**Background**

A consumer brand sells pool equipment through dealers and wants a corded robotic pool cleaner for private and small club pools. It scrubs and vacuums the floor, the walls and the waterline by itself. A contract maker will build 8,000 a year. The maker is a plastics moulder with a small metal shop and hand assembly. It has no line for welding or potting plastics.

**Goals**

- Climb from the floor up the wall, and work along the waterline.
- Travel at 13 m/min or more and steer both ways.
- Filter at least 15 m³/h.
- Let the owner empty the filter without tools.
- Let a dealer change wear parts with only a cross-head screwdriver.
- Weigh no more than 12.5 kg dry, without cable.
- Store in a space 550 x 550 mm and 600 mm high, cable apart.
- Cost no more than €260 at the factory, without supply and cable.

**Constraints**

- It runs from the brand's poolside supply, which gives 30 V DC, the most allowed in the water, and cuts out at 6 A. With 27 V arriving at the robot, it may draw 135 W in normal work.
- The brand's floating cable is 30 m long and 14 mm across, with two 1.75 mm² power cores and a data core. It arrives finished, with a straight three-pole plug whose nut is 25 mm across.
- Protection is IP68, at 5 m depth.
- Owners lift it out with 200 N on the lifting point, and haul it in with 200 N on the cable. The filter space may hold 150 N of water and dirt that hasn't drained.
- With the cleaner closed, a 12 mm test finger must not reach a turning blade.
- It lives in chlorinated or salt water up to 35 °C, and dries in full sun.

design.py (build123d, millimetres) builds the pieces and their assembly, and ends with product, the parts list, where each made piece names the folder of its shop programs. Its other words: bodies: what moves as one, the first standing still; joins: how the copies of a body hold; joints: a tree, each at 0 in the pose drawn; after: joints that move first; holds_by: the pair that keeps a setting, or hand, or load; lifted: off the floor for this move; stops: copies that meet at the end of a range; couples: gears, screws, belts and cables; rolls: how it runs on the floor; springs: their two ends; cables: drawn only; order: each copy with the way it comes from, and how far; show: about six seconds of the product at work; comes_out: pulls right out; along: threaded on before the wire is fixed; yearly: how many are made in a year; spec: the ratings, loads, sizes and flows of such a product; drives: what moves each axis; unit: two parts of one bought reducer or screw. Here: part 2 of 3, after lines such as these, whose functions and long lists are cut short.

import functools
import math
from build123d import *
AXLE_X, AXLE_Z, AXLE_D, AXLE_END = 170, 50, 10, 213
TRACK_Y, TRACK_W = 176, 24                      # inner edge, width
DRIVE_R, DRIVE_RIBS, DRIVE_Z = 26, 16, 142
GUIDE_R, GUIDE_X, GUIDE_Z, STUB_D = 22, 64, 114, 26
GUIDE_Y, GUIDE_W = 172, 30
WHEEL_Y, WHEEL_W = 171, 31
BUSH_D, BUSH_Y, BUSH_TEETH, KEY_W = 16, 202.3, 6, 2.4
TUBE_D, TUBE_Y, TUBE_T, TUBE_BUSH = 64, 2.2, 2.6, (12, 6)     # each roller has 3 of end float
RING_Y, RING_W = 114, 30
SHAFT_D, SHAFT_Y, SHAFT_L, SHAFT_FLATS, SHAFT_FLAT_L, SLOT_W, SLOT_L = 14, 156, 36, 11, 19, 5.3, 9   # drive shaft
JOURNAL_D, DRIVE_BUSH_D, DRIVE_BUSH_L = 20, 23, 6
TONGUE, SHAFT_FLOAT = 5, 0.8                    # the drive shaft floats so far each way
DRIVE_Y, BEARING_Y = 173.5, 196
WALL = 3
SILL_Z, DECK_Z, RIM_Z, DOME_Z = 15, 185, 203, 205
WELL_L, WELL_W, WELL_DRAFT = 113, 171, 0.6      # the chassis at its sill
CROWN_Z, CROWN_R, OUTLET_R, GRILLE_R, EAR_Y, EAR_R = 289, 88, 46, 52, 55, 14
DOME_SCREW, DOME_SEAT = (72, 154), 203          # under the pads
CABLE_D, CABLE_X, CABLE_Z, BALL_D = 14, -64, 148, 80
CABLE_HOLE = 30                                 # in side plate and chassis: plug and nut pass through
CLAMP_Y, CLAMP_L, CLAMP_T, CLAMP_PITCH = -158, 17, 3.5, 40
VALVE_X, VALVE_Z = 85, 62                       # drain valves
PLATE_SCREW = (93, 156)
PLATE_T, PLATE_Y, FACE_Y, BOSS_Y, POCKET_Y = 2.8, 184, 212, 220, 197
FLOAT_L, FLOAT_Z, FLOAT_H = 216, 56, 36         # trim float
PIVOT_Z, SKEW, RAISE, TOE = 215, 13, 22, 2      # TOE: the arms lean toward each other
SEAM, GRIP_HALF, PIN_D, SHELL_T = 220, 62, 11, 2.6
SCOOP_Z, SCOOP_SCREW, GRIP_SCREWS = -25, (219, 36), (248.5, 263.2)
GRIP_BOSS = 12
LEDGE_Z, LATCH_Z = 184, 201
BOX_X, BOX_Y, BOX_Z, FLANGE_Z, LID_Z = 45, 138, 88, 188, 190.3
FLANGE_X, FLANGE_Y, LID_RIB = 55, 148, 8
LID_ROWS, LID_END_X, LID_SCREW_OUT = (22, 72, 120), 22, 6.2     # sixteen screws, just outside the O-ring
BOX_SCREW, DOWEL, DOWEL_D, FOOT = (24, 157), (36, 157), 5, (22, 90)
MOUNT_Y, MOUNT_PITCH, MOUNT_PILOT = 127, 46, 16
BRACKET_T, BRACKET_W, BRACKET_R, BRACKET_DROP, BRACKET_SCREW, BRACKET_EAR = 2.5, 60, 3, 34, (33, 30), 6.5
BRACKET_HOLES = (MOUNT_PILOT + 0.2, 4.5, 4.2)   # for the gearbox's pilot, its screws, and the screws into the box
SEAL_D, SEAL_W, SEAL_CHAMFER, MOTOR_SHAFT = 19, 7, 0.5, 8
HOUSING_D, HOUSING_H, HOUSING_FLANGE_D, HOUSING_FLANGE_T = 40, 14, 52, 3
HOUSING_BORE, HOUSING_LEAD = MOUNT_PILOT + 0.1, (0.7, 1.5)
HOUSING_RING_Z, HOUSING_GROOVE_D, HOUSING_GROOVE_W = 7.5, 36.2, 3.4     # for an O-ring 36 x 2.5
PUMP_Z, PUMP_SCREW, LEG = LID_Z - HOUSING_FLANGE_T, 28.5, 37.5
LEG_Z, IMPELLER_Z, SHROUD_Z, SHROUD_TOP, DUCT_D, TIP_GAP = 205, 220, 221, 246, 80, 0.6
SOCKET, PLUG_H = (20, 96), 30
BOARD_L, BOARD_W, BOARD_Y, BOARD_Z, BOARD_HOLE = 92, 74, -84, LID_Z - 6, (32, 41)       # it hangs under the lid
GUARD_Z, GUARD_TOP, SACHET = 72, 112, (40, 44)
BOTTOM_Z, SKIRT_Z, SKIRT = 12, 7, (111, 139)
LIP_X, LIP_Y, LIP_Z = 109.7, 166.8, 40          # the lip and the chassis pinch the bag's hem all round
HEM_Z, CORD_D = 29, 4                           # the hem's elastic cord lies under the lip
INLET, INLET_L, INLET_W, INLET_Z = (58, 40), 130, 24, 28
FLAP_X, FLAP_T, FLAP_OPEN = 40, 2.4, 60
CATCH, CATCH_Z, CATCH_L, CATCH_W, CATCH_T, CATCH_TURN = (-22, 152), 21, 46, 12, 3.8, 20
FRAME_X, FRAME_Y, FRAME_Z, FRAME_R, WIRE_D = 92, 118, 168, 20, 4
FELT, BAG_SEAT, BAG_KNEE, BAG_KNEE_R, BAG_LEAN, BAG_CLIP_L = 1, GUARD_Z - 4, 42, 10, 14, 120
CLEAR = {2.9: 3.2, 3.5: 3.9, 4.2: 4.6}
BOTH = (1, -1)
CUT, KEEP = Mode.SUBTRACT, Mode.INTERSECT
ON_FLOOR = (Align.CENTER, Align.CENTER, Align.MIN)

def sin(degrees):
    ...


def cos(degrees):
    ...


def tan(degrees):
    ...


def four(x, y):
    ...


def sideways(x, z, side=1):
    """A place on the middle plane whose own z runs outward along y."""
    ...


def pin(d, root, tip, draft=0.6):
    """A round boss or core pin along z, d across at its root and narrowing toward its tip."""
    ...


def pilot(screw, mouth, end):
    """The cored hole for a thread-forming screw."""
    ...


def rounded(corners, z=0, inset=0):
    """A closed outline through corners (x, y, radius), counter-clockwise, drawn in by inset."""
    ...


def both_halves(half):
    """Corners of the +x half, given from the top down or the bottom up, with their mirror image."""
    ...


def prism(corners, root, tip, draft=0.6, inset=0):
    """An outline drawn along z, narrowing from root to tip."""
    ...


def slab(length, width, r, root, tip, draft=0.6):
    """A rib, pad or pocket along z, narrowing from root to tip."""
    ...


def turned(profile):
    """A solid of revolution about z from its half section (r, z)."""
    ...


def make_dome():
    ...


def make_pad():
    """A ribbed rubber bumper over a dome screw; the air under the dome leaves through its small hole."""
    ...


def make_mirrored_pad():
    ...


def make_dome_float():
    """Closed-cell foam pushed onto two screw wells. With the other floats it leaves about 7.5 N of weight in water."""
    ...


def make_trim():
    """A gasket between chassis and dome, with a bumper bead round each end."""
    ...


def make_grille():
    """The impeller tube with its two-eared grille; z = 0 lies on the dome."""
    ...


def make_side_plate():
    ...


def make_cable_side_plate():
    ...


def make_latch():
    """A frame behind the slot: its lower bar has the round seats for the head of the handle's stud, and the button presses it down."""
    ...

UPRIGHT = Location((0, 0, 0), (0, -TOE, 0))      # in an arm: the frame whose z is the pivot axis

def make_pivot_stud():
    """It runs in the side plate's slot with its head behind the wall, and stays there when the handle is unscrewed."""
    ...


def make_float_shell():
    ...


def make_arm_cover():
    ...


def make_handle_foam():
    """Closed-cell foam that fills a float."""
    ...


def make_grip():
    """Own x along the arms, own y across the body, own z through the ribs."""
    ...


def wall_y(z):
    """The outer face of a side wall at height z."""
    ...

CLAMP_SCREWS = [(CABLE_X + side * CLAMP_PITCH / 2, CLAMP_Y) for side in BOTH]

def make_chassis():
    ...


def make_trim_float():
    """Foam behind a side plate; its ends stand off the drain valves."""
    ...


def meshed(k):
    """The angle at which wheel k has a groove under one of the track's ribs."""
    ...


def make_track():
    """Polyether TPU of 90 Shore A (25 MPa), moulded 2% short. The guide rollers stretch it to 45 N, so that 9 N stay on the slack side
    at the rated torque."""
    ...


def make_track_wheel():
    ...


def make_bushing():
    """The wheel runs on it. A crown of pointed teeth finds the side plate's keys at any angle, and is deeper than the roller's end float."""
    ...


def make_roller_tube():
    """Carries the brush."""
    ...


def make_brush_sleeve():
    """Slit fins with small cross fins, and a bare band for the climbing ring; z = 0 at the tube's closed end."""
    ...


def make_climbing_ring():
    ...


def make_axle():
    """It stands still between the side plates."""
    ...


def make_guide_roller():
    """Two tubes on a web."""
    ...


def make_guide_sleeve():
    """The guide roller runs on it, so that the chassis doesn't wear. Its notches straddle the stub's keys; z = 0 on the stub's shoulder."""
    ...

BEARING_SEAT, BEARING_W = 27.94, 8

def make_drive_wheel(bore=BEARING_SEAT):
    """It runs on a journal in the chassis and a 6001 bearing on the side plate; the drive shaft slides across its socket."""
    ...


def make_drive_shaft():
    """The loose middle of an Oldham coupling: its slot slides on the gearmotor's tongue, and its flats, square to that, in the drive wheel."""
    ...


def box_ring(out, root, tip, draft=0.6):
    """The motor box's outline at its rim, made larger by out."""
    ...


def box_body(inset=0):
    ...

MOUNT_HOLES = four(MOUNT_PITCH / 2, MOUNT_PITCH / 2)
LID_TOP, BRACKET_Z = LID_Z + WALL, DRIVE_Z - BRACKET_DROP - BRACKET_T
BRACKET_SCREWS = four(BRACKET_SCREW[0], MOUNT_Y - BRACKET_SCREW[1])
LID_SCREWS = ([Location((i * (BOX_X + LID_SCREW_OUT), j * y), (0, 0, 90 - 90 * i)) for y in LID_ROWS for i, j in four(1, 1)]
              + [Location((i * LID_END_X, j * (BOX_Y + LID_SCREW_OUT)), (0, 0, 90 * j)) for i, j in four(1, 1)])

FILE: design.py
def make_motor_box():
    """Only the two output shafts pierce it; every screw ends in a blind boss or lies outside the O-ring."""
    ends = [sideways(0, DRIVE_Z, side) for side in BOTH]
    gusset = Solid.make_loft([rounded([(-9, -w), (x, -w), (x, w), (-9, w)], z) for x, w, z in ((-0.5, 1.7, DECK_Z), (-6.5, 0.8, BOX_Z + 8))], ruled=True)
    with BuildPart() as box:
        add(box_body() & Pos(0, 0, BOX_Z) * slab(200, 400, 0, 0, FLANGE_Z - BOX_Z))
        with BuildSketch(Plane.XY.offset(DECK_Z)):
            RectangleRounded(2 * FLANGE_X, 2 * FLANGE_Y, 16)
            with Locations(*four((BOX_SCREW[0] + DOWEL[0]) / 2, BOX_SCREW[1] - 5)):
                RectangleRounded(26, 24, 6)
            with Locations(*four(*BOX_SCREW)):
                Circle(CLEAR[4.2] / 2, mode=CUT)
            with Locations(DOWEL):                                                              # a hole and a slot for the deck's dowels
                Circle(DOWEL_D / 2 + 0.05, mode=CUT)
            with Locations((DOWEL[0], -DOWEL[1])):
                SlotCenterToCenter(1.6, DOWEL_D + 0.1, rotation=90, mode=CUT)
        extrude(amount=FLANGE_Z - DECK_Z)
        add(box_ring(5, FLANGE_Z, LID_Z, 0))
        with Locations(*LID_SCREWS):
            add([pin(7.4, DECK_Z, DECK_Z - 10.5), pin(7.4, FLANGE_Z, LID_Z), gusset])
            add(pilot(3.5, LID_Z, DECK_Z - 8.5), mode=CUT)
        add(box_ring(3, LID_Z, FLANGE_Z, 0) - box_ring(-1, LID_Z, FLANGE_Z, 0), mode=CUT)       # groove for a 3 mm O-ring
        with Locations(*ends):
            add(pin(25, BOX_Y - 2, BOX_Y + 14.5))
        add(box_body(WALL), mode=CUT)
        with Locations(*ends):
            pilot_r = MOUNT_PILOT / 2 + 0.05
            add(turned([(0, BOX_Y - 5), (pilot_r, BOX_Y - 5), (pilot_r, BOX_Y), (SEAL_D / 2, BOX_Y), (SEAL_D / 2, BOX_Y + 14),        # two seals 8 x 19 x 7
                        (SEAL_D / 2 + 0.4, BOX_Y + 14.5), (0, BOX_Y + 14.5)]), mode=CUT)
        with Locations(*BRACKET_SCREWS):
            add(pin(8.4, BOX_Z + 1, BRACKET_Z))
            add(pilot(3.5, BRACKET_Z, BOX_Z + WALL), mode=CUT)
        with Locations((0, BOARD_Y)):                                                           # a fence that grips the desiccant
            add(slab(SACHET[0] + 3.6, SACHET[1] + 3.6, 4.8, BOX_Z + 1, BOX_Z + 15) - slab(SACHET[0] - 0.4, SACHET[1] - 0.4, 2.8, BOX_Z + 15, BOX_Z))
        with Locations(*four(*FOOT)):
            add(pin(7.6, BOX_Z, GUARD_Z + 2.2) - pilot(3.5, GUARD_Z, BOX_Z))
    return box.part


def make_motor_bracket():
    """An angle that carries a gearmotor on the floor of the box; z = 0 on the gearbox's flange, y up."""
    (x, back), (pilot_d, gearbox_d, screw_d), t, half = BRACKET_SCREW, BRACKET_HOLES, BRACKET_T, BRACKET_W / 2
    top, under, end = -BRACKET_DROP, -BRACKET_DROP - t, back + BRACKET_EAR
    with BuildPart() as bracket:
        with BuildSketch(Plane.YZ):
            add(Face(rounded([(half, 0), (half, t), (under, t, 2 * t), (under, -end), (top, -end), (top, 0, t)])))
        extrude(amount=half, both=True)
        fillet(bracket.edges().filter_by(Axis.Z).group_by(Axis.Y)[-1], BRACKET_R)
        with BuildSketch(Plane.XZ.offset(BRACKET_DROP)):
            ear = [(half, -2 * t), (half, BRACKET_EAR - back, BRACKET_R), (x + BRACKET_EAR, BRACKET_EAR - back, BRACKET_R), (x + BRACKET_EAR, -end, BRACKET_R)]
            add(Face(rounded(both_halves(ear))))
        extrude(amount=t)
        with Locations(*[Location((side * x, top, -back), (90, 0, 0)) for side in BOTH]):
            add(pin(screw_d, 0, t, 0), mode=CUT)
        add(pin(pilot_d, 0, t, 0), mode=CUT)
        with Locations(*MOUNT_HOLES):
            add(pin(gearbox_d, 0, t, 0), mode=CUT)
    return bracket.part


def make_box_lid():
    """A rib over the O-ring and a cross rib at each pair of screws keep it flat."""
    top = LID_TOP + LID_RIB
    with BuildPart() as lid:
        with BuildSketch(Plane.XY.offset(LID_Z)):
            RectangleRounded(2 * FLANGE_X, 2 * FLANGE_Y, 16)
            with Locations(*LID_SCREWS):
                Circle(CLEAR[3.5] / 2, mode=CUT)
            with Locations(SOCKET):                                             # M16 panel hole
                Circle(8.15, mode=CUT)
        extrude(amount=WALL)
        add(box_ring(-WALL - 0.3, LID_Z, LID_Z - 4, 3) - box_ring(-WALL - 2.3, LID_Z - 4, LID_Z, 1))
        add(box_ring(2, LID_TOP, top, 1) - box_ring(-0.2, top, LID_TOP, 1))
        with Locations(*[(0, side * y) for y in LID_ROWS for side in BOTH]):
            add(slab(2 * BOX_X + 2, 2.3, 0, LID_TOP, top - 0.2, 1))
        with Locations(*four(LID_END_X, (LID_ROWS[-1] + BOX_Y + 1) / 2)):
            add(slab(2.3, BOX_Y + 1 - LID_ROWS[-1], 0, LID_TOP, top - 0.4, 1))
        add(pin(HOUSING_D + 6.2, LID_TOP, top - 2))                             # collar round the seal housing
        add(turned([(0, LID_Z), (HOUSING_D / 2 + 0.7, LID_Z), (HOUSING_D / 2 + 0.13, LID_Z + 1.2), (HOUSING_D / 2 + 0.05, top), (0, top)]), mode=CUT)
        with Locations(*four(PUMP_SCREW, PUMP_SCREW), *four(LEG, LEG)):
            add(pin(8.8, LID_TOP, LEG_Z))
        with Locations(*four(PUMP_SCREW, PUMP_SCREW)):
            add(pin(8.8, LID_Z, PUMP_Z))
            add(pilot(4.2, PUMP_Z, LEG_Z - 2.5), mode=CUT)
        with Locations(*four(LEG, LEG)):
            add(pilot(4.2, LEG_Z, LID_TOP), mode=CUT)
        with Locations(*[(x, BOARD_Y + y) for x, y in four(*BOARD_HOLE)]):
            add(pin(6.4, LID_Z, BOARD_Z))
            add(pilot(2.9, BOARD_Z, LID_Z + 0.9), mode=CUT)
    return lid.part


HOUSING_SEAT = HOUSING_H - SEAL_W - 0.5


def make_seal_housing():
    """Bedded on the pump motor's end shield, it stands through the lid into the intake: it carries the shaft seal, and leads the motor's
    30 W into the water over 13 K."""
    r, root, low, high = HOUSING_D / 2, HOUSING_GROOVE_D / 2, HOUSING_RING_Z - HOUSING_GROOVE_W / 2, HOUSING_RING_Z + HOUSING_GROOVE_W / 2
    bore, seat, flange, (lead_in, lead_long) = HOUSING_BORE / 2, SEAL_D / 2, HOUSING_FLANGE_D / 2, HOUSING_LEAD
    with BuildPart() as housing:
        with BuildSketch(Plane.XZ):
            Polygon((bore, 0), (flange, 0), (flange, HOUSING_FLANGE_T), (r, HOUSING_FLANGE_T), (r, low), (root, low), (root, high), (r, high), (r, HOUSING_H - lead_long),
                    (r - lead_in, HOUSING_H), (seat + SEAL_CHAMFER, HOUSING_H), (seat, HOUSING_H - SEAL_CHAMFER), (seat, HOUSING_SEAT), (bore, HOUSING_SEAT), align=None)
        revolve(axis=Axis.Z)
    return housing.part


def make_cable_clamp():
    """One of two like halves. Three teeth bite into the cable's jacket; the shield shuts the hole in the chassis and takes the pull onto the wall."""
    r = CABLE_D / 2
    along = lambda d, y0, y1: sideways(0, 0) * pin(d, y0, y1, 0)
    with BuildPart() as clamp:
        add(slab(CLAMP_PITCH + 9, CLAMP_L, 2, 0, CLAMP_T))
        add(along(CABLE_D + 5.4, -CLAMP_L, CLAMP_L) & slab(CLAMP_PITCH, CLAMP_L, 0, 0, CABLE_D))
        add(along(CABLE_HOLE + 4, -CLAMP_L, 0) & Pos(0, 1.4 - CLAMP_L / 2) * slab(CLAMP_PITCH, 2.8, 0, 0, CABLE_HOLE))
        teeth = [(radius, y + k) for y in (-5, 0, 5) for radius, k in ((r, -1.2), (r - 0.9, -0.4), (r - 0.9, 0.4), (r, 1.2))]
        add(sideways(0, 0) * turned([(0, -CLAMP_L), (r, -CLAMP_L), *teeth, (r, CLAMP_L), (0, CLAMP_L)]), mode=CUT)
        with Locations(*[(side * CLAMP_PITCH / 2, 0) for side in BOTH]):
            add(pin(CLEAR[3.5], CLAMP_T, 0), mode=CUT)
    return clamp.part


BLADES, BLADE_SWEEP, BLADE_RISE, BLADE_Z, HUB_D, HUB_H = 3, 90, 10, 5, 15, 20
BLADE_ROOT_T, BLADE_TIP_T, BLADE_EDGE = 3.4, 2, 0.5         # its edges are bevelled to half the thickness


def blade(inner=HUB_D / 2 - 1, outer=DUCT_D / 2 - TIP_GAP, under=0):
    """A left-handed screw surface of 40 pitch: at 2,800 rpm it gives 17.5 m3/h against 0.07 bar and asks 0.26 N m. With under, the room below its middle."""
    def section(k):
        root, tip = (t / 2 * (1 - (1 - BLADE_EDGE) * (2 * k - 1) ** 2) for t in (BLADE_ROOT_T, BLADE_TIP_T))
        corners = [(inner, -under), (outer, -under), (outer, 0), (inner, 0)] if under else [(inner, -root), (outer, -tip), (outer, tip), (inner, root)]
        return Rot(0, 0, -BLADE_SWEEP * k) * Pos(0, 0, BLADE_Z + BLADE_RISE * k) * Wire.make_polygon([(r, 0, z) for r, z in corners])

    return Solid.make_loft([section(k / 6) for k in range(7)])


def under_blades(outer):
    """The room below the middle of each blade."""
    return [Rot(0, 0, 360 / BLADES * k) * blade(HUB_D / 2 - 2, outer, 20) for k in range(BLADES)]


def make_impeller():
    with BuildPart() as impeller:
        add(pin(HUB_D, 0, HUB_H))
        fillet(impeller.edges().group_by(Axis.Z)[-1], 1.5)
        add([room - pin(HUB_D - 0.7, HUB_H, -1) for room in under_blades(HUB_D)], mode=CUT)       # here the hub tapers the other way
        with PolarLocations(0, BLADES):
            add(blade())
        add(pin(MOTOR_SHAFT + 0.4, 0, HUB_H - 3) & slab(6.4, 12, 0, 0, HUB_H - 3), mode=CUT)
        add(pin(4.4, HUB_H, 0, 0), mode=CUT)
    return impeller.part


def make_shroud():
    """The ring round the impeller, on four legs; z = 0 on the lid's bosses."""
    low, legs, top, r = SHROUD_Z - LEG_Z, SHROUD_TOP - LEG_Z - 5, SHROUD_TOP - LEG_Z, DUCT_D / 2
    with BuildPart() as shroud:
        with BuildSketch(Plane.XZ):
            Polygon((r, low), (r + 2.7, low), (r + 3, legs), (r + 2.8, top - 1), (r + 2.2, top), (r + 0.3, top), align=None)
        revolve(axis=Axis.Z)
        with PolarLocations(r + 5, 4, 45):
            add(slab(7, 3, 0, legs, low))
        for quarter in range(4):                                                # bars that keep a finger out of the intake
            with PolarLocations(r + 1.35, 5, 90 * quarter - 30, 75):
                add(slab(2.5, 2.2, 0, low, -2, 1))
        with Locations(*four(LEG, LEG)):
            add(pin(13.6, legs, 0))
            add([pin(9.4, legs, 2.5), pin(CLEAR[4.2], 2.5, 0, 0)], mode=CUT)
    return shroud.part


def make_board():
    with BuildPart() as board:
        with BuildSketch():
            RectangleRounded(BOARD_W, BOARD_L, 3)
            with Locations(*four(*BOARD_HOLE)):
                Circle(CLEAR[2.9] / 2, mode=CUT)
        extrude(amount=1.6)
    return board.part


def guard_body(inset=0):
    rows = [(GUARD_Z + inset, 38 - inset / 2, 129 - inset / 2, 4), (GUARD_Z + 12 + inset / 2, 50 - inset, 141 - inset, 12), (GUARD_TOP + inset, 51 - inset, 142 - inset, 13)]
    return Solid.make_loft([rounded(both_halves([(x, -y, r), (x, y, r)]), z) for z, x, y, r in rows], ruled=True)


def make_motor_guard():
    """Keeps the bag off the motor box and lets the water by."""
    with BuildPart() as guard:
        add(guard_body())
        add(guard_body(2.2), mode=CUT)
        with BuildSketch(Plane.XY.offset(GUARD_Z - 1)):
            with Locations(*[(11 * i, 12 * j + 6) for i in range(-3, 4) for j in range(-10, 10) if math.hypot(abs(11 * i) - FOOT[0], abs(12 * j + 6) - FOOT[1]) > 5]):
                Rectangle(7.5, 8.5)
            with Locations(*[(side * 44, 12 * j + 6) for side in BOTH for j in range(-10, 10)]):
                Rectangle(5, 8.5)
            with Locations(*four(*FOOT)):
                Circle(CLEAR[3.5] / 2)
        extrude(amount=16, mode=CUT)
    return guard.part


# ================================================================ Bottom lid and filter bag
HALF_TURNS = [Rot(0, 0, 0), Rot(0, 0, 180)]
FLAP_Z, FLAP_L, FLAP_PIN = INLET_Z + FLAP_T / 2, INLET_L + 6, 4
CRADLES = [INLET[1] + side * (FLAP_L / 2 + 4.3) for side in BOTH]
CATCH_ROOF = CATCH_Z + CATCH_T + 0.7


LIP_OUTSIDE = [(SILL_Z, -CORD_D, 2), (HEM_Z + CORD_D, -CORD_D, 2), (LIP_Z - 4.5, 0.1, 0.6), (LIP_Z - 1, 0.1, 0.6), (LIP_Z, -0.5, 0.6)]        # z, out, corner radius
LIP_INSIDE = [(SILL_Z, -CORD_D - 2.4, 1), (LIP_Z - 5.4, -CORD_D - 2.2, 1), (LIP_Z - 2.4, -2.5, 1), (LIP_Z, -2.4, 1)]


def lip_outline(z, out, r):
    return rounded(both_halves([(LIP_X + out, -LIP_Y - out, r), (LIP_X + out, LIP_Y + out, r)]), z)


def lip(rows):
    return Solid.make_loft([lip_outline(*row) for row in rows], ruled=True)


def make_bottom_lid():
    """The skirt throttles the water on its way in, 7 above the surface: 14 N of suction or more, beside 5 N from the jet, press the robot on."""
    x, y = INLET
    with BuildPart() as lid:
        with BuildSketch(Plane.XY.offset(BOTTOM_Z)):
            RectangleRounded(2 * WELL_L, 2 * WELL_W, 4)
        extrude(amount=SILL_Z - BOTTOM_Z)
        add(slab(2 * SKIRT[0], 2 * SKIRT[1], 14, BOTTOM_Z, SKIRT_Z, 8) - slab(2 * SKIRT[0] - 4.8, 2 * SKIRT[1] - 4.8, 11.6, SKIRT_Z, BOTTOM_Z, 1))
        add(lip(LIP_OUTSIDE) - lip(LIP_INSIDE))
        with Locations(*[Location((u, v, SILL_Z + 5), (0, math.copysign(90, u), 0)) for u, v in four(LIP_X - CORD_D, FRAME_Y)]):
            add(slab(13, 2.2, 1, -1, CORD_D + 0.8))                             # guides it into the chassis
        with Locations(*[(0, v) for v in (-60, 0, 60)]):
            add(slab(2 * FLAP_X - 36, 2, 0, SILL_Z, SILL_Z + 8))
        add(slab(2, 2 * SKIRT[1] + 2, 0, SILL_Z, SILL_Z + 9))
        with Locations(*four(FRAME_X, FRAME_Y)):                                # sockets that grip the frames on three flats
            flats = prism([((WIRE_D - 0.1) * cos(a), (WIRE_D - 0.1) * sin(a)) for a in (0, 120, 240)], 33, SILL_Z, 0)
            add(pin(8.8, SILL_Z, 33) - (pin(WIRE_D + 0.8, 33, SILL_Z) & flats))
        with Locations(*HALF_TURNS):
            raised = [Pos(x, y) * slab(INLET_W + 5, INLET_L + 5, 4.5, SILL_Z, INLET_Z), Pos(0, 153.3) * slab(72, 28.6, 3, SILL_Z, CATCH_ROOF + 3.2),
                      Pos(*CATCH) * pin(7.8, CATCH_ROOF, CATCH_ROOF + 11)]
            for v in CRADLES:
                raised += [Pos(FLAP_X, v) * slab(9, 4, 0, SILL_Z, FLAP_Z + 2.2), Pos(FLAP_X - 5.4, v) * pin(7.4, SILL_Z, FLAP_Z + 2.2)]
            add(raised)
            hollow = [Pos(x, y) * slab(INLET_W, INLET_L, 2, BOTTOM_Z, INLET_Z), Pos(0, 158.4) * slab(67.4, 34, 1, BOTTOM_Z, CATCH_ROOF)]
            for v in CRADLES:
                hollow += [Pos(FLAP_X, v, FLAP_Z) * Rot(90, 0, 0) * (pin(FLAP_PIN + 0.4, -4, 4, 0) + Pos(0, 2) * slab(FLAP_PIN + 0.4, 4, 0, -4, 4, 0)),
                           Pos(FLAP_X - 5.4, v) * pilot(3.5, FLAP_Z + 3, SILL_Z + 1)]
            add(hollow, mode=CUT)
            with Locations(CATCH):                                              # the catch's pivot and its two stops
                add([pin(7.8, CATCH_ROOF, CATCH_Z), Pos(18, -CATCH_W / 2 - 1.5) * pin(3, CATCH_ROOF, CATCH_Z, 0),
                     Rot(0, 0, CATCH_TURN) * Pos(18, CATCH_W / 2 + 1.5) * pin(3, CATCH_ROOF, CATCH_Z, 0)])
                add(pilot(3.5, CATCH_Z, CATCH_ROOF + 9.5), mode=CUT)
    return lid.part


def make_inlet_flap():
    """The flow lifts it until its tails meet the lid; heavier than water, it falls shut when the pump stops."""
    tail = (FLAP_Z - SILL_Z - FLAP_T / 2 * cos(FLAP_OPEN)) / sin(FLAP_OPEN)
    with BuildPart() as flap:
        with BuildSketch():
            Rectangle(INLET[0] + INLET_W / 2 + 4 - FLAP_X, FLAP_L, align=(Align.MIN, Align.CENTER))
            with GridLocations(0, 55, 1, 3):
                Rectangle(tail, 20, align=(Align.MAX, Align.CENTER))
        extrude(amount=FLAP_T / 2, both=True)
        with Locations((5, 0), (28, 0)):
            add(slab(2, FLAP_L - 6, 0, 0, 6, 1))
        Cylinder(FLAP_PIN / 2, FLAP_L + 15, rotation=(90, 0, 0))
        with Locations((0, FLAP_L / 2 + 0.7), (0, -FLAP_L / 2 - 0.7)):
            Box(5, 2.6, FLAP_T, align=(Align.MIN, Align.CENTER, Align.CENTER))
    return flap.part


def make_lid_catch():
    with BuildPart() as catch:
        with BuildSketch() as outline:
            Circle(9)
            with Locations((CATCH_L / 2, 0)):
                SlotCenterToCenter(CATCH_L, CATCH_W)
            fillet(outline.vertices().filter_by(lambda v: 1 < v.X < 8), 12)
            Circle(4.05, mode=CUT)
        extrude(amount=CATCH_T)
        with Locations((22, 0)):                                                # finger rib, which also stiffens the neck
            add(slab(30, 2.2, 1, 0, -6, 2))
    return catch.part


def make_bag_frame():
    with BuildPart() as frame:
        with BuildLine():
            FilletPolyline((0, -FRAME_Y, SILL_Z), (0, -FRAME_Y, FRAME_Z), (0, FRAME_Y, FRAME_Z), (0, FRAME_Y, SILL_Z), radius=FRAME_R)
        with BuildSketch(Plane((0, -FRAME_Y, SILL_Z))):
            Circle(WIRE_D / 2)
        sweep()
    return frame.part


def bag_line(inset=0):
    """The bag from the side, a saddle: the frames hold a lobe up on each side of the motor unit."""
    ridge, hem = WIRE_D / 2 + FELT, LIP_X + FELT
    half = [(hem, 0), (hem, BAG_KNEE + 8, 20), (FRAME_X + ridge, FRAME_Z - 12, 10), (FRAME_X + ridge, FRAME_Z + ridge, ridge - 0.55),
            (FRAME_X - ridge, FRAME_Z + ridge, ridge - 0.55), (FRAME_X - ridge, FRAME_Z - 12, 10), (72, BAG_SEAT, 12)]
    return rounded(both_halves(half), 0, inset)


def bag_saddle(inset=0):
    return Plane.XZ.location * Pos(0, 0, -200) * Solid.extrude(Face(bag_line(inset)), (0, 0, 400))


def bag_width(out=0):
    """The room between the bag's two sides, which lean in above the hem and leave the water a way up the chassis walls."""
    half = [(LIP_Y, HEM_Z + out), (LIP_Y, BAG_KNEE, BAG_KNEE_R), (LIP_Y - 140 * tan(BAG_LEAN), BAG_KNEE + 140)]
    return Plane.YZ.location * Solid.extrude(Face(rounded(both_halves(half), -150, -out)), (0, 0, 300))


def make_filter_bag():
    """The long panel; the two sides are overlocked to its edges."""
    with BuildPart() as bag:
        add(bag_saddle())
        add(bag_saddle(FELT), mode=CUT)
        add(bag_width(), mode=KEEP)
    return bag.part


def make_bag_side():
    with BuildPart() as side:
        add(bag_width(FELT))
        add(bag_width(), mode=CUT)
        add(bag_saddle(FELT / 2), mode=KEEP)
        Box(400, 200, 400, align=(Align.CENTER, Align.MIN, Align.CENTER), mode=KEEP)
    return side.part


def bag_clip_section():
    r, wall = WIRE_D / 2 + FELT, 1.5
    arc = lambda radius: [(radius * cos(a), radius * sin(a)) for a in range(0, 181, 15)]
    jaw = [(r - 0.3, -3), (r - 0.3, -5), (r + 1, -8), (r + 1 + wall, -7.4), (r - 0.3 + wall, -4.6)]
    return arc(r + wall) + [(-x, y) for x, y in reversed(jaw)] + arc(r)[::-1] + jaw


def make_bag_clip():
    with BuildPart() as clip:
        with BuildSketch():
            Polygon(*bag_clip_section(), align=None)
        extrude(amount=BAG_CLIP_L / 2, both=True)
    return clip.part


SPRING_D, SPRING_WIRE, SPRING_FREE = 6, 0.6, 21.5


def make_latch_spring():
    with BuildPart() as spring:
        with BuildSketch():
            Circle(SPRING_D / 2)
            Circle(SPRING_D / 2 - SPRING_WIRE, mode=CUT)
        extrude(amount=LATCH_Z - LEDGE_Z)
    return spring.part


# ================================================================ Bought parts
def ring(bore, outside, height):
    with BuildPart() as part:
        with BuildSketch():
            Circle(outside / 2)
            Circle(bore / 2, mode=CUT)
        extrude(amount=height)
    return part.part


def revolved(*profiles):
    with BuildPart() as part:
        add([turned(profile) for profile in profiles])
    return part.part


@functools.cache
def make_screw(d, length, machine=False):
    """Pan head with a cross recess: thread-forming, or ISO 7045."""
    head, high = (2 * d, 0.775 * d) if machine else (1.9 * d, 0.83 * d)
    tip = [(0.39 * d, -length), (d / 2, 0.12 * d - length)] if machine else [(0.1 * d, -length), (d / 2, 0.8 * d - length)]
    with BuildPart() as screw:
        add(turned([(0, -length), *tip, (d / 2, 0), (head / 2, 0), (head / 2, 0.5 * high), (0.32 * head, high), (0, high)]))
        with PolarLocations(0, 2, 0, 180):
            add(slab(d, 0.3 * d, 0, high, 0.35 * high, 12), mode=CUT)
    return screw.part


TIE_BOLTS, GEARBOX_L, MOTOR_END = [(0, 19), (0, -19)], 36, 90


def make_gearbox_case():
    """Three helical stages, whose wheels aren't drawn; z = 0 at the flange's face."""
    nose, pilot_r = BOX_Y - 0.5 - MOUNT_Y, MOUNT_PILOT / 2
    with BuildPart() as case:
        with BuildSketch():
            RectangleRounded(56, 56, 5)
        extrude(amount=-7)
        add(turned([(0, nose), (pilot_r - 0.5, nose), (pilot_r, nose - 0.5), (pilot_r, -7), (27, -7), (27, -GEARBOX_L), (0, -GEARBOX_L)]))
        add(turned([(0, nose), (4.03, nose), (4.03, -12), (23, -12), (23, -30), (8, -30), (8, -GEARBOX_L), (0, -GEARBOX_L)]), mode=CUT)
        with Locations(*MOUNT_HOLES):
            add(pin(4, 0, -7, 0), mode=CUT)
        with Locations(*TIE_BOLTS):
            add(pin(3, -30, -GEARBOX_L, 0), mode=CUT)
    return case.part


FLAT_END = -29.6                                 # the motor shaft's flat, 5.5 across, ends here


def make_gearbox_pinion():
    with BuildPart() as pinion:
        add(pin(10, -22.2, FLAT_END + 0.1, 0))
        add(pin(6.04, -22, FLAT_END, 0) & Pos(-1.48, 0) * slab(8, 8, 0, -22, FLAT_END, 0), mode=CUT)
    return pinion.part


def make_drive_motor_stator():
    """Brushless, with Hall sensors in its end cap."""
    with BuildPart() as stator:
        add(turned([(0, -33), (7.6, -33), (7.98, -33.4), (7.98, -GEARBOX_L), (24, -GEARBOX_L), (24, -82), (25, -82), (25, -MOTOR_END), (0, -MOTOR_END)]))
        add(turned([(0, -33), (3.03, -33), (3.03, -42), (12.5, -42), (12.5, -76), (3.03, -76), (3.03, -86), (0, -86)]), mode=CUT)
        with Locations(*TIE_BOLTS):
            add(pin(3.4, -GEARBOX_L, -MOTOR_END, 0), mode=CUT)
    return stator.part


def make_drive_motor_rotor():
    with BuildPart() as rotor:
        add(turned([(0, -85.8), (3, -85.8), (3, -75.8), (4, -75.8), (4, -73), (12, -73), (12, -45), (4, -45), (4, -42.2), (3, -42.2), (3, -23), (2.6, -22.6), (0, -22.6)]))
        add(Pos(3.5, 0) * slab(2, 8, 0, -22, FLAT_END, 0), mode=CUT)
    return rotor.part


def make_gearbox_output():
    end = SHAFT_Y + SLOT_L - 0.5 - MOUNT_Y
    with BuildPart() as output:
        add(turned([(0, -22), (22, -22), (22, -13), (6, -13), (6, -12.1), (4, -12.1), (4, end - 0.5), (3.5, end), (0, end)]))
        with Locations(*[(0, side * (TONGUE / 2 + 2), end - SLOT_L) for side in BOTH]):
            Box(10, 4, SLOT_L, align=ON_FLOOR, mode=CUT)
        add(slab(20, TONGUE + 2, 0, end - 3, end, 30) + slab(50, 50, 0, -22, end - 3, 0), mode=KEEP)       # lead-in on the tongue
    return output.part


def make_pump_motor_case():
    """Brushed motor on two 608 bearings; z = 0 at the flange's face."""
    with BuildPart() as case:
        with BuildSketch():
            Circle(36)
            with PolarLocations(0, 2, 45, 180):
                SlotCenterToCenter(2 * math.hypot(PUMP_SCREW, PUMP_SCREW), 10)
            with Locations(*four(PUMP_SCREW, PUMP_SCREW)):
                Circle(CLEAR[4.2] / 2, mode=CUT)
        extrude(amount=-6)
        add(turned([(0, 3), (8, 3), (8, -6), (32.5, -6), (32.5, -78), (33, -78), (33, -86), (13, -86), (13, -93), (0, -93)]))
        with PolarLocations(23, 2, 30):                                         # brush holders
            with Locations((0, 0, -88)):
                Box(20, 10, 5)
        add(turned([(0, 3), (4.03, 3), (4.03, -9), (23.5, -9), (23.5, -80), (4.03, -80), (4.03, -90), (0, -90)]), mode=CUT)
    return case.part


def make_pump_motor_rotor():
    shoulder = IMPELLER_Z - PUMP_Z
    end = shoulder + HUB_H - 3
    with BuildPart() as rotor:
        add(turned([(0, -89.8), (4, -89.8), (4, -79.8), (10, -79.8), (10, -68), (19, -66), (23, -58), (23, -20), (19, -12), (6, -11), (6, -9.2), (4, -9.2),
                    (4, end), (2, end), (2, end - 12), (0, end - 12)]))
        with Locations(*[(side * 5, 0, shoulder) for side in BOTH]):
            Box(4, 10, HUB_H, align=ON_FLOOR, mode=CUT)
    return rotor.part


def make_drive_bush():
    """z = 0 at the face of its flange, which takes the drive wheel's thrust. Two notches in the flange fit the lugs of its seat."""
    bore, r = JOURNAL_D / 2 + 0.1, DRIVE_BUSH_D / 2
    with BuildPart() as bush:
        add(turned([(bore, -0.3), (bore + 0.3, 0), (r + 3, 0), (r + 3, -1), (r, -1), (r, 0.4 - DRIVE_BUSH_L), (r - 0.3, -DRIVE_BUSH_L), (bore, -DRIVE_BUSH_L)]))
        add([Pos(0, side * 14) * slab(KEY_W + 0.4, 3.2, 0, -2, 1, 0) for side in BOTH], mode=CUT)
    return bush.part


def make_shaft_seal():
    r, outer = MOTOR_SHAFT / 2 - 0.15, SEAL_D / 2 + 0.1
    return revolved([(outer, 0), (outer, SEAL_W), (outer - 1.5, SEAL_W), (outer - 1.5, 2), (6, 2), (6, 6), (r + 0.6, 6), (r, 5), (r + 1, 2), (r, 0.5), (r + 0.4, 0)])


def make_box_o_ring():
    with BuildPart() as cord:
        with BuildLine() as path:
            add(rounded(both_halves([(BOX_X + 1, -BOX_Y - 1, 14), (BOX_X + 1, BOX_Y + 1, 14)])))
        with BuildSketch(Plane((BOX_X + 1, 0, 0), z_dir=(0, 1, 0))):
            Circle(1.5)
        sweep(path=path.wire())
    return cord.part


def make_o_ring(bore, cord):
    with BuildPart() as part:
        Torus((bore + cord) / 2, cord / 2)
    return part.part


def make_socket():
    """Three-pole panel socket; z = 0 on the lid."""
    with BuildPart() as socket:
        add(turned([(0, -10), (8, -10), (8, 0), (8.8, 0), (8.8, 1.15), (10.9, 1.15), (10.9, 0), (12, 0), (12, 3), (10, 3), (10, 16), (6.5, 16), (6.5, 5), (0, 5)]))
        with PolarLocations(3.3, 3):
            add(pin(2, 5, 13, 0))
    return socket.part


def make_socket_nut():
    with BuildPart() as nut:
        with BuildSketch():
            RegularPolygon(11, 6, major_radius=False)
            Circle(8, mode=CUT)
        extrude(amount=-5)
    return nut.part


def make_plug():
    """Straight, and moulded onto the cable."""
    with BuildPart() as plug:
        add(turned([(0, 5.5), (6.45, 5.5), (6.45, 16), (9, 16), (9, 19), (8, 19), (8, PLUG_H - 1), (7.5, PLUG_H), (0, PLUG_H)]))
        with PolarLocations(3.3, 3):
            add(pin(2, 5, 13.5, 0), mode=CUT)
    return plug.part


def make_plug_nut():
    """25 across, the widest thing that has to pass the cable holes."""
    with BuildPart() as nut:
        add(turned([(10, 6), (12.5, 6), (12.5, 21), (11.5, 22), (8.2, 22), (8.2, 19), (10, 19)]))
        with PolarLocations(14, 10):
            add(pin(4.5, 9, 23, 0), mode=CUT)
    return nut.part


def make_grommet():
    """z = 0 on the side plate's face."""
    r, hole = CABLE_D / 2, CABLE_HOLE / 2
    with BuildPart() as grommet:
        with BuildSketch(Plane.XZ):
            with BuildLine():
                ThreePointArc((20, 0), (17, 2.6), (r + 3, 4))
                Polyline((r + 3, 4), (r, 4), (r, -6), (hole, -6), (hole + 1, -PLATE_T - 0.8), (hole + 1, -PLATE_T), (hole, -PLATE_T), (hole, 0), (20, 0))
            make_face()
        revolve(axis=Axis.Z)
        Box(0.1, 21, 14, align=(Align.CENTER, Align.MAX, Align.CENTER), mode=CUT)       # slit, to go onto the finished cable
    return grommet.part


def make_hem_cord():
    with BuildPart() as cord:
        with BuildLine() as path:
            add(lip_outline(HEM_Z + CORD_D / 2, -CORD_D / 2, 4))
        with BuildSketch(Plane((LIP_X - CORD_D / 2, 0, HEM_Z + CORD_D / 2), z_dir=(0, 1, 0))):
            Circle(CORD_D / 2)
        sweep(path=path.wire())
    return cord.part


def make_drain_valve():
    """Umbrella valve: suction holds it shut, and the water runs out past it when the robot is lifted."""
    return revolved([(0, 2), (5, 2), (17, 0.8), (17, 0), (2, 0), (2, -WALL), (2.7, -WALL), (2.7, -WALL - 0.8), (1.2, -WALL - 4), (0, -WALL - 4)])


def make_desiccant():
    with BuildPart() as sachet:
        Box(*SACHET, 10, align=ON_FLOOR)
        fillet(sachet.edges(), 3)
    return sachet.part


def make_cable_float():
    """It grips the cable and holds the swivel clear of the robot."""
    with BuildPart() as ball:
        Sphere(BALL_D / 2)
        Cylinder(CABLE_D / 2 - 0.5, BALL_D, mode=CUT)
    return ball.part


def make_swivel_body():
    return revolved([(0, 0), (9, 0), (11, 2), (11, 14), (16, 16), (16, 100), (14, 104), (7.1, 104), (7.1, 66), (9.1, 66), (9.1, 60), (0, 60)])


def make_swivel_spindle():
    return revolved([(0, 60.1), (9, 60.1), (9, 65.9), (7, 65.9), (7, 104.5), (12, 104.5), (12, 120), (9, 124), (0, 124)])


# ================================================================ Places
STANCE = Rot(0, 0, 90)
PIVOT = Vector(sin(SKEW), cos(SKEW), 0)
REACH = Vector(cos(SKEW) * cos(RAISE), -sin(SKEW) * cos(RAISE), sin(RAISE))
CORNERS = four(1, 1)                            # front left, front right, rear left, rear right
STRAIGHT, SWIVEL_WAY = Vector(216, -322, 478), Vector(0.8, 0.48, 0.36)      # from here the cable runs straight through its float to the swivel
BALL, SWIVEL = STRAIGHT + SWIVEL_WAY * BALL_D / 2, STRAIGHT + SWIVEL_WAY * (BALL_D + 30)
SPRING_Y, LEAD_Z = 189.5, BOARD_Z - 10


def on_side(side, x=0, z=0, y=0, turn=0):
    """A place on the left (1) or right (-1) side, with its own z outward."""
    return Rot(0, 0, 90 + 90 * side) * Rot(90, 0, 0) * Location((-side * x, z, y), (0, 0, turn))


def on_axle(end, side, y, turning=True):
    return on_side(side, end * AXLE_X, AXLE_Z, y, meshed(4 if end == side else 0) * turning)


def on_drive(side, y, turning=True):
    return on_side(side, 0, DRIVE_Z, y, meshed(2) * turning)


def on_handle(side):
    return Plane(Vector(0, 0, PIVOT_Z) + PIVOT * side * SEAM, x_dir=REACH, z_dir=PIVOT * side).location * UPRIGHT.inverse()


def down(x, y, z):
    """A screw put in from above."""
    return Location((x, y, z))


def up(x, y, z):
    """A screw put in from below."""
    return Location((x, y, z), (180, 0, 0))

if __name__ == "__main__":
    pad, mirrored_pad, latch, spring, trim_float = make_pad(), make_mirrored_pad(), make_latch(), make_latch_spring(), make_trim_float()
    shell, cover, foam, track, axle = make_float_shell(), make_arm_cover(), make_handle_foam(), make_track(), make_axle()
    wheel, bushing, tube, sleeve, climbing_ring = make_track_wheel(), make_bushing(), make_roller_tube(), make_brush_sleeve(), make_climbing_ring()
    guide, drive_wheel, drive_shaft, bracket = make_guide_roller(), make_drive_wheel(), make_drive_shaft(), make_motor_bracket()
    guide_sleeve = make_guide_sleeve()
    stud, clamp, bag_side = make_pivot_stud(), make_cable_clamp(), make_bag_side()
    flap, catch, bag_frame, bag_clip = make_inlet_flap(), make_lid_catch(), make_bag_frame(), make_bag_clip()
    gearbox, pinion, output, seal, valve = make_gearbox_case(), make_gearbox_pinion(), make_gearbox_output(), make_shaft_seal(), make_drain_valve()
    stator, rotor, dome_float, drive_bush = make_drive_motor_stator(), make_drive_motor_rotor(), make_dome_float(), make_drive_bush()
    on_socket, on_swivel = Location((*SOCKET, LID_TOP)), Plane(SWIVEL, z_dir=SWIVEL_WAY).location
    assembly = Compound(children=[
        Location() * make_chassis(),  # Chassis-1
        Location() * make_dome(),  # Dome-1
        *[turn * dome_float for turn in HALF_TURNS],  # Dome float
        Location() * make_trim(),  # Trim-1
        *[turn * pad for turn in HALF_TURNS],  # Pad
        *[turn * mirrored_pad for turn in HALF_TURNS],  # Mirrored pad
        Location((0, 0, CROWN_Z)) * make_grille(),  # Grille-1
        *[down(0, side * EAR_Y, CROWN_Z + 2) * make_screw(3.5, 13) for side in BOTH],  # Grille screw
        *[down(x, y, DOME_SEAT + 2.2) * make_screw(4.2, 16) for x, y in four(*DOME_SCREW)],  # Dome screw
        on_side(1) * make_side_plate(),  # Side plate-1
        on_side(-1) * make_cable_side_plate(),  # Cable side plate-1
        *[on_side(side, end * PLATE_SCREW[0], PLATE_SCREW[1], wall_y(PLATE_SCREW[1]) - WALL) * Rot(180, 0, 0) * make_screw(4.2, 32) for end, side in CORNERS],  # Plate screw
        *[on_side(side) * latch for side in BOTH],  # Latch
        *[Location((0, side * SPRING_Y, LEDGE_Z)) * spring for side in BOTH],  # Latch spring
        *[on_side(side, 0, FLOAT_Z, FACE_Y - PLATE_T) * trim_float for side in BOTH],  # Trim float
        *[on_side(side, end * VALVE_X, VALVE_Z, wall_y(VALVE_Z)) * valve for end, side in CORNERS],  # Drain valve
        on_side(-1, CABLE_X, CABLE_Z, FACE_Y) * make_grommet(),  # Grommet-1
        *[on_handle(side) * shell for side in BOTH],  # Float shell
        *[on_handle(side) * cover for side in BOTH],  # Arm cover
        *[on_handle(side) * foam for side in BOTH],  # Handle foam
        Plane((0, 0, PIVOT_Z), x_dir=REACH, z_dir=REACH.cross(PIVOT)).location * make_grip(),  # Grip-1
        *[on_handle(side) * UPRIGHT * down(s, 0, GRIP_HALF - SEAM + GRIP_BOSS) * make_screw(3.5, 25) for side in BOTH for s in GRIP_SCREWS],  # Grip screw
        *[on_handle(side) * up(SCOOP_SCREW[0], t * SCOOP_SCREW[1], SCOOP_Z) * make_screw(3.5, 32) for side in BOTH for t in BOTH],  # Cover screw
        *[on_handle(side) * UPRIGHT * stud for side in BOTH],  # Pivot stud
        *[on_handle(side) * UPRIGHT * down(0, 0, 3) * make_screw(4.2, 25) for side in BOTH],  # Pivot screw
        *[on_side(side, y=TRACK_Y) * track for side in BOTH],  # Track
        *[sideways(end * AXLE_X, AXLE_Z) * axle for end in BOTH],  # Axle
        *[on_axle(end, side, AXLE_END + 3, False) * make_screw(4, 10, True) for end, side in CORNERS],  # Axle screw
        *[sideways(end * AXLE_X, AXLE_Z) * Pos(0, 0, -1) * ring(10.5, 20, 2) for end in BOTH],  # Roller spacer
        *[on_axle(end, side, BUSH_Y, False) * bushing for end, side in CORNERS],  # Bushing
        *[on_axle(end, side, WHEEL_Y) * wheel for end, side in CORNERS],  # Track wheel
        *[on_axle(end, side, TUBE_Y) * tube for end, side in CORNERS],  # Roller tube
        *[on_axle(end, side, TUBE_Y) * ring(AXLE_D + 0.15, *TUBE_BUSH) for end, side in CORNERS],  # Tube bush
        *[on_axle(end, side, TUBE_Y) * sleeve for end, side in CORNERS],  # Brush sleeve
        *[on_axle(end, side, RING_Y) * climbing_ring for end, side in CORNERS],  # Climbing ring
        *[on_side(side, end * GUIDE_X, GUIDE_Z, GUIDE_Y) * guide for end, side in CORNERS],  # Guide roller
        *[on_side(side, end * GUIDE_X, GUIDE_Z, GUIDE_Y - 0.3) * guide_sleeve for end, side in CORNERS],  # Guide sleeve
        *[on_drive(side, DRIVE_Y) * drive_wheel for side in BOTH],  # Drive wheel
        *[on_drive(side, SHAFT_Y) * drive_shaft for side in BOTH],  # Drive shaft
        *[on_drive(side, DRIVE_Y - 0.5, False) * drive_bush for side in BOTH],  # Drive bush
        *[on_drive(side, BEARING_Y) * ring(12, 17.1, BEARING_W) for side in BOTH],  # Bearing inner ring
        *[on_drive(side, BEARING_Y) * ring(17.7, 28, BEARING_W) for side in BOTH],  # Bearing outer ring
        Location() * make_motor_box(),  # Motor box-1
        *[down(x, y, FLANGE_Z) * make_screw(4.2, 16) for x, y in four(*BOX_SCREW)],  # Box screw
        up(0, BOARD_Y, BOARD_Z) * make_board(),  # Board-1
        *[up(x, BOARD_Y + y, BOARD_Z - 1.6) * make_screw(2.9, 8) for x, y in four(*BOARD_HOLE)],  # Board screw
        Location((0, BOARD_Y, BOX_Z + WALL)) * make_desiccant(),  # Desiccant-1
        *[on_drive(side, MOUNT_Y, False) * gearbox for side in BOTH],  # Gearbox case
        *[on_drive(side, MOUNT_Y) * pinion for side in BOTH],  # Gearbox pinion
        *[on_drive(side, MOUNT_Y) * output for side in BOTH],  # Gearbox output
        *[on_drive(side, MOUNT_Y, False) * stator for side in BOTH],  # Drive motor stator
        *[on_drive(side, MOUNT_Y) * rotor for side in BOTH],  # Drive motor rotor
        *[on_drive(side, MOUNT_Y, False) * up(x, y, -MOTOR_END) * make_screw(3, 60, True) for side in BOTH for x, y in TIE_BOLTS],  # Tie bolt
        *[on_drive(side, MOUNT_Y, False) * bracket for side in BOTH],  # Motor bracket
        *[down(x, y, BRACKET_Z + BRACKET_T) * make_screw(3.5, 13) for x, y in BRACKET_SCREWS],  # Bracket screw
        *[on_drive(side, MOUNT_Y + BRACKET_T, False) * Pos(x, y) * make_screw(4, 10, True) for side in BOTH for x, y in MOUNT_HOLES],  # Gearbox screw
        *[on_drive(side, BOX_Y + k * SEAL_W) * seal for side in BOTH for k in (0, 1)],  # Shaft seal
        Location((0, 0, PUMP_Z + HOUSING_SEAT)) * seal,  # Shaft seal-5
        Location((0, 0, PUMP_Z)) * make_seal_housing(),  # Seal housing-1
        Location((0, 0, PUMP_Z + HOUSING_RING_Z)) * make_o_ring(36, 2.5),  # Housing O-ring-1
        Location((0, 0, (FLANGE_Z + LID_Z) / 2)) * make_box_o_ring(),  # Box O-ring-1
        Location() * make_box_lid(),  # Box lid-1
        *[place * down(0, 0, LID_TOP) * make_screw(3.5, 16) for place in LID_SCREWS],  # Lid screw
        Location((0, 0, PUMP_Z)) * make_pump_motor_case(),  # Pump motor case-1
        Location((0, 0, PUMP_Z)) * make_pump_motor_rotor(),  # Pump motor rotor-1
        *[up(x, y, PUMP_Z - 6) * make_screw(4.2, 19) for x, y in four(PUMP_SCREW, PUMP_SCREW)],  # Pump screw
        Location((0, 0, IMPELLER_Z)) * make_impeller(),  # Impeller-1
        down(0, 0, IMPELLER_Z + HUB_H) * make_screw(4, 12, True),  # Impeller screw-1
        Location((0, 0, LEG_Z)) * make_shroud(),  # Shroud-1
        *[down(x, y, LEG_Z + 2.5) * make_screw(4.2, 13) for x, y in four(LEG, LEG)],  # Shroud screw
        on_socket * make_socket(),  # Socket-1
        on_socket * Pos(0, 0, 0.58) * make_o_ring(18, 1.5),  # Socket O-ring-1
        on_socket * Pos(0, 0, -WALL) * make_socket_nut(),  # Socket nut-1
        on_socket * make_plug(),  # Plug-1
        on_socket * make_plug_nut(),  # Plug nut-1
        *[Location((CABLE_X, CLAMP_Y, CABLE_Z), (0, turn, 0)) * clamp for turn in (0, 180)],  # Cable clamp
        *[up(x, y, CABLE_Z - CLAMP_T) * make_screw(3.5, 19) for x, y in CLAMP_SCREWS],  # Clamp screw
        Location() * make_motor_guard(),  # Motor guard-1
        *[up(x, y, GUARD_Z) * make_screw(3.5, 13) for x, y in four(*FOOT)],  # Guard screw
        Location() * make_bottom_lid(),  # Bottom lid-1
        *[turn * Location((FLAP_X, INLET[1], FLAP_Z)) * flap for turn in HALF_TURNS],  # Inlet flap
        *[turn * Location((FLAP_X - 5.4, y, FLAP_Z + 2.2)) * ring(4.3, 9, 0.8) for turn in HALF_TURNS for y in CRADLES],  # Flap washer
        *[turn * down(FLAP_X - 5.4, y, FLAP_Z + 3) * make_screw(3.5, 13) for turn in HALF_TURNS for y in CRADLES],  # Flap screw
        *[turn * Location((*CATCH, CATCH_Z), (0, 0, CATCH_TURN)) * catch for turn in HALF_TURNS],  # Lid catch
        *[turn * Location((*CATCH, CATCH_Z + CATCH_T)) * ring(8.4, 16, 0.7) for turn in HALF_TURNS],  # Catch spring
        *[turn * Location((*CATCH, CATCH_Z - 1)) * ring(4.3, 12, 1) for turn in HALF_TURNS],  # Catch washer
        *[turn * up(*CATCH, CATCH_Z - 1) * make_screw(3.5, 13) for turn in HALF_TURNS],  # Catch screw
        *[Location((end * FRAME_X, 0, 0)) * bag_frame for end in BOTH],  # Bag frame
        Location() * make_filter_bag(),  # Filter bag-1
        *[turn * bag_side for turn in HALF_TURNS],  # Bag side
        Location() * make_hem_cord(),  # Hem cord-1
        *[Location((end * FRAME_X, 0, FRAME_Z), (90, 0, 0)) * bag_clip for end in BOTH],  # Bag clip
        Plane(BALL, z_dir=SWIVEL_WAY).location * make_cable_float(),  # Cable float-1
        on_swivel * make_swivel_body(),  # Swivel body-1
        on_swivel * make_swivel_spindle(),  # Swivel spindle-1
    ]).move(STANCE)


# ================================================================ The product
YELLOW, BLACK, WHITE, GREY = "#f0a018 plastic", "#17171a plastic", "#ecebe4 plastic", "#9aa4ab plastic"
SIDES, ENDS = {1: "left", -1: "right"}, {1: "front", -1: "rear"}
NUMBER = {1: 1, -1: 2}
PLATES = {1: "Side plate-1", -1: "Cable side plate-1"}
ROLLERS = [(k + 1, f"{ENDS[end]} {SIDES[side]}", end, side) for k, (end, side) in enumerate(CORNERS)]
SWING = 180 - 2 * RAISE
DRIVE_MOTOR = "24 V 20 W brushless motor with Hall sensors, 4000 rpm, 0.048 N m"
GEARBOX = "56:1 three-stage helical gearbox, 4 N m"
PUMP_MOTOR = "24 V 80 W brushed DC motor, 2800 rpm, on two 608 bearings, with aluminium end shield and 105 C thermal protector"
PLUG = "IP68 three-pole straight cable plug 10 A with M20 coupling nut"
SWIVEL_UNIT = "IP68 three-way cable swivel (slip ring) 30 V 7 A"
UP, DOWN = [0, 0, 1], [0, 0, -1]


def world(v):
    """A point or direction of the robot's own frame, as the product stands."""
    return [round(c, 4) + 0 for c in (STANCE * Pos(*v)).position]


def made(name, material, finish):
    return {name: {"folder": name.lower().replace(" ", "_"), "material": material, "finish": finish}}


def stainless(standard, *names):
    return {name: {"bought": standard, "material": "stainless steel 316", "finish": "stainless steel"} for name in names}


def bought(name, what, material, finish, grams, *threads):
    listed = [{"male": male, "d": d, "pitch": pitch, "from": start, "to": end} for male, d, pitch, start, end in threads]
    return {name: {"bought": what, "material": material, "finish": finish, "grams": grams, **({"threads": listed} if listed else {})}}


def copies(name, *numbers):
    """Copies by their numbers, or the first so many."""
    return [f"{name}-{n}" for n in (numbers if len(numbers) > 1 else range(1, numbers[0] + 1))]


def put(what, way=None, travel=40, **more):
    return {"put": [what] if isinstance(what, str) else what, **({"from": world(way), "travel": travel} if way else {}), **more}


def outward(side):
    return [0, side, 0]


def hinge(name, at, axis, on="frame", **more):
    return {"name": name, "type": "hinge", "on": on, "moves": name, "at": world(at), "axis": world(axis), **more}


def lead(d, finish, *points):
    return {"d": d, "finish": finish, "through": [["frame", world(at), world(way)] for at, way in points]}


def roller_half(n):
    side = CORNERS[n - 1][1]
    return {"group": f"roller half {n}", "steps": [
        put(f"Roller tube-{n}"), put(f"Tube bush-{n}", outward(-side), 15), put(f"Brush sleeve-{n}", outward(-side), 180),
        put(f"Climbing ring-{n}", outward(side), 70), put(f"Track wheel-{n}", outward(side), 30), put(f"Bushing-{n}", outward(side), 40)]}


def roller(n):
    return [roller_half(2 * n - 1), roller_half(2 * n), {"group": f"roller {n}", "steps": [
        put(f"Axle-{n}"), put(f"Roller spacer-{n}", outward(1), 230),
        put(f"@roller half {2 * n - 1}", outward(1), 230), put(f"@roller half {2 * n}", outward(-1), 230)]}]


def side_groups(side):
    n, inward = NUMBER[side], outward(-side)
    return [{"group": f"{SIDES[side]} drive wheel", "steps": [put(f"Drive wheel-{n}"), put([f"Bearing inner ring-{n}", f"Bearing outer ring-{n}"], outward(side), 15),
                                                             put(f"Drive shaft-{n}", inward, 35)]},
            {"group": f"{SIDES[side]} plate", "steps": [put(PLATES[side]), put(f"Pivot stud-{n}", PIVOT * -side, 30), put(f"Latch-{n}", inward, 25),
                                                       put(f"Latch spring-{n}", inward, 20), put(f"Trim float-{n}", inward, 45)]}]


def fit_track(side):
    """With the side open: bush and sleeves, the slack track onto both end wheels, then the drive wheel, and last the guide rollers that stretch it."""
    n, out = NUMBER[side], outward(side)
    return [put([f"Drive bush-{n}", *copies("Guide sleeve", n, n + 2)], out, 45), put(f"Track-{n}", out, 50), put(f"@{SIDES[side]} drive wheel", out, 60), put(copies("Guide roller", n, n + 2), out, 45)]


def close_side(side):
    n, out = NUMBER[side], outward(side)
    return [put(f"@{SIDES[side]} plate", out, 60), put(copies("Plate screw", n, n + 2), outward(-side), 40), put(copies("Axle screw", n, n + 2), out, 25)]


def gearmotor(side):
    n, inward, out = NUMBER[side], outward(-side), outward(side)
    return {"group": f"{SIDES[side]} gearmotor", "steps": [
        put([f"Gearbox {part}-{n}" for part in ("case", "pinion", "output")]), put([f"Drive motor {part}-{n}" for part in ("stator", "rotor")], inward, 20),
        put(copies("Tie bolt", 2 * n - 1, 2 * n), inward, 65), put(f"Motor bracket-{n}", out, 80), put(copies("Gearbox screw", *range(4 * n - 3, 4 * n + 1)), out, 25)]}


def fit_gearmotor(side):
    n, out = NUMBER[side], outward(side)
    return [put(f"@{SIDES[side]} gearmotor", path=[world((0, -side * 34, 0)), [0, 0, 100]]), put(copies("Bracket screw", n, n + 2), UP, 100),
            put(f"Shaft seal-{2 * n - 1}", out, 35), put(f"Shaft seal-{2 * n}", out, 30)]


def along_pivot(side, toed=True):
    return PIVOT * side * cos(TOE * toed) + REACH * sin(TOE * toed)


product = {
    "name": "Dolphin robotic pool cleaner",
    "yearly": 8000,
    "pieces": {
        **made("Chassis", "ASA", YELLOW), **made("Dome", "ASA", YELLOW), **made("Side plate", "ASA", YELLOW), **made("Cable side plate", "ASA", YELLOW),
        **made("Float shell", "ASA", YELLOW), **made("Arm cover", "ASA", YELLOW), **made("Grip", "ASA", YELLOW), **made("Grille", "ASA", BLACK),
        **made("Trim", "rubber EPDM", "black rubber"), **made("Pad", "rubber EPDM", "black rubber"), **made("Mirrored pad", "rubber EPDM", "black rubber"),
        **made("Latch", "acetal (POM)", BLACK), **made("Pivot stud", "acetal (POM)", YELLOW), **made("Latch spring", "stainless steel 304", "stainless steel"),
        **made("Handle foam", "foam", WHITE), **made("Trim float", "foam", WHITE), **made("Dome float", "foam", WHITE),
        **made("Climbing ring", "foam", "#dfe6e6 plastic"),
        **made("Track", "TPU", "#b4bbbd rubber"), **made("Brush sleeve", "rubber NBR", "#8b959c rubber"), **made("Roller tube", "PP", WHITE),
        **made("Track wheel", "acetal (POM)", WHITE), **made("Drive wheel", "acetal (POM)", WHITE), **made("Guide roller", "acetal (POM)", WHITE),
        **made("Bushing", "HDPE", WHITE), **made("Guide sleeve", "HDPE", WHITE), **made("Axle", "stainless steel 316", "stainless steel"), **made("Drive shaft", "stainless steel 316", "stainless steel"),
        **made("Motor box", "PP-GF30", BLACK), **made("Box lid", "PP-GF30", BLACK), **made("Impeller", "PP-GF30", BLACK), **made("Shroud", "ABS", BLACK),
        **made("Motor bracket", "aluminium 5052-H32", "aluminium"), **made("Seal housing", "brass C360", "brass"),
        **made("Cable clamp", "acetal (POM)", YELLOW), **made("Board", "FR4", "#1d6b3a plastic"), **made("Motor guard", "PP", GREY),
        **made("Bottom lid", "ABS", "#d5d9dc plastic"), **made("Inlet flap", "acetal (POM)", GREY), **made("Lid catch", "acetal (POM)", YELLOW),
        **made("Bag frame", "stainless steel 316", "stainless steel"), **made("Filter bag", "felt", "#c9d0e0 felt"), **made("Bag side", "felt", "#c9d0e0 felt"),
        **made("Bag clip", "PVC", BLACK),
        **stainless("TAPPING 2.9x8", "Board screw"),
        **stainless("TAPPING 3.5x13", "Grille screw", "Bracket screw", "Guard screw", "Flap screw", "Catch screw"),
        **stainless("TAPPING 3.5x16", "Lid screw"), **stainless("TAPPING 3.5x19", "Clamp screw"),
        **stainless("TAPPING 3.5x25", "Grip screw"), **stainless("TAPPING 3.5x32", "Cover screw"), **stainless("TAPPING 4.2x13", "Shroud screw"),
        **stainless("TAPPING 4.2x16", "Dome screw", "Box screw"), **stainless("TAPPING 4.2x19", "Pump screw"),
        **stainless("TAPPING 4.2x25", "Pivot screw"), **stainless("TAPPING 4.2x32", "Plate screw"),
        **stainless("ISO7045 M4x12", "Impeller screw"), **stainless("ISO7045 M4x10", "Axle screw", "Gearbox screw"),        # bought with a locking patch
        **stainless("ISO7089 M4", "Flap washer"),
        **stainless("BEARING 6001", "Bearing inner ring", "Bearing outer ring"),
        "Roller spacer": {"bought": "NYLON M10"},
        "Socket O-ring": {"bought": "ORING 18x1.5", "material": "rubber NBR"}, "Housing O-ring": {"bought": "ORING 36x2.5", "material": "rubber NBR"},
        **bought("Gearbox case", GEARBOX, "aluminium A380", "aluminium", 260, *[(False, 4, 0.7, [x, y, 0], [x, y, -7]) for x, y in MOUNT_HOLES],
                 *[(False, 3, 0.5, [x, y, -GEARBOX_L], [x, y, -30]) for x, y in TIE_BOLTS]),
        **bought("Gearbox pinion", GEARBOX, "steel C45", "steel", 3), **bought("Gearbox output", GEARBOX, "stainless steel 316", "stainless steel", 125),
        **bought("Drive motor stator", DRIVE_MOTOR, "steel DC01", "zinc steel", 380), **bought("Drive motor rotor", DRIVE_MOTOR, "steel C45", "steel", 105),
        **bought("Tie bolt", "motor tie bolt M3 x 60, pan head with cross recess", "mild steel S235", "zinc steel", 3.7, (True, 3, 0.5, [0, 0, -48], [0, 0, -60])),
        **bought("Pump motor case", PUMP_MOTOR, "steel DC01", "zinc steel", 950),
        **bought("Pump motor rotor", PUMP_MOTOR, "stainless steel 316", "stainless steel", 600,
                 (False, 4, 0.7, [0, 0, IMPELLER_Z + HUB_H - 3 - PUMP_Z], [0, 0, IMPELLER_Z + HUB_H - 15 - PUMP_Z])),
        **bought("Shaft seal", "twin-lip shaft seal 8 x 19 x 7, NBR with stainless spring", "rubber NBR", "black rubber", 3),
        **bought("Tube bush", "plain bearing bush 10 x 12 x 6, acetal", "acetal (POM)", WHITE, 0.3),
        **bought("Drive bush", "flanged plain bearing bush 20 x 23 x 6 with two notches in its flange, UHMW polyethylene", "HDPE", WHITE, 0.8),
        **bought("Catch washer", "large washer ISO 7093 4.3 x 12 x 1, A4", "stainless steel 316", "stainless steel", 0.8),
        **bought("Catch spring", "light wave spring washer 8.4 x 16 x 0.2, free height 1.7, 15 N/mm", "stainless spring steel 301", "stainless steel", 0.3),
        **bought("Box O-ring", "O-ring, 3 mm cord, 716 long, NBR 60 Shore A", "rubber NBR", "black rubber", 6),
        **bought("Socket", "IP68 three-pole panel socket M16, 10 A", "PA6-GF30", BLACK, 11, (True, 16, 1.5, [0, 0, 0], [0, 0, -10]), (True, 20, 1.5, [0, 0, 3], [0, 0, 16])),
        **bought("Socket nut", "lock nut M16x1.5, polyamide", "PA6-GF30", BLACK, 1.5, (False, 16, 1.5, [0, 0, 0], [0, 0, -5])),
        **bought("Plug", PLUG, "PA6-GF30", BLACK, 10), **bought("Plug nut", PLUG, "PA6-GF30", WHITE, 4, (False, 20, 1.5, [0, 0, 6], [0, 0, 19])),
        **bought("Grommet", "slit cable grommet 14 x 30, flange 40, EPDM", "rubber EPDM", "black rubber", 8),
        **bought("Hem cord", "elastic cord 4 mm, endless, 900 long when slack", "rubber EPDM", "white fabric", 12),
        **bought("Drain valve", "umbrella valve 34, silicone", "silicone", "black rubber", 2),
        **bought("Desiccant", "silica gel sachet 15 g", "fabric", "#c49a62 fabric", 15),
        **bought("Cable float", "cable float, ball 80 for 14 cable, closed-cell foam", "foam", "#1560d8 plastic", 35),
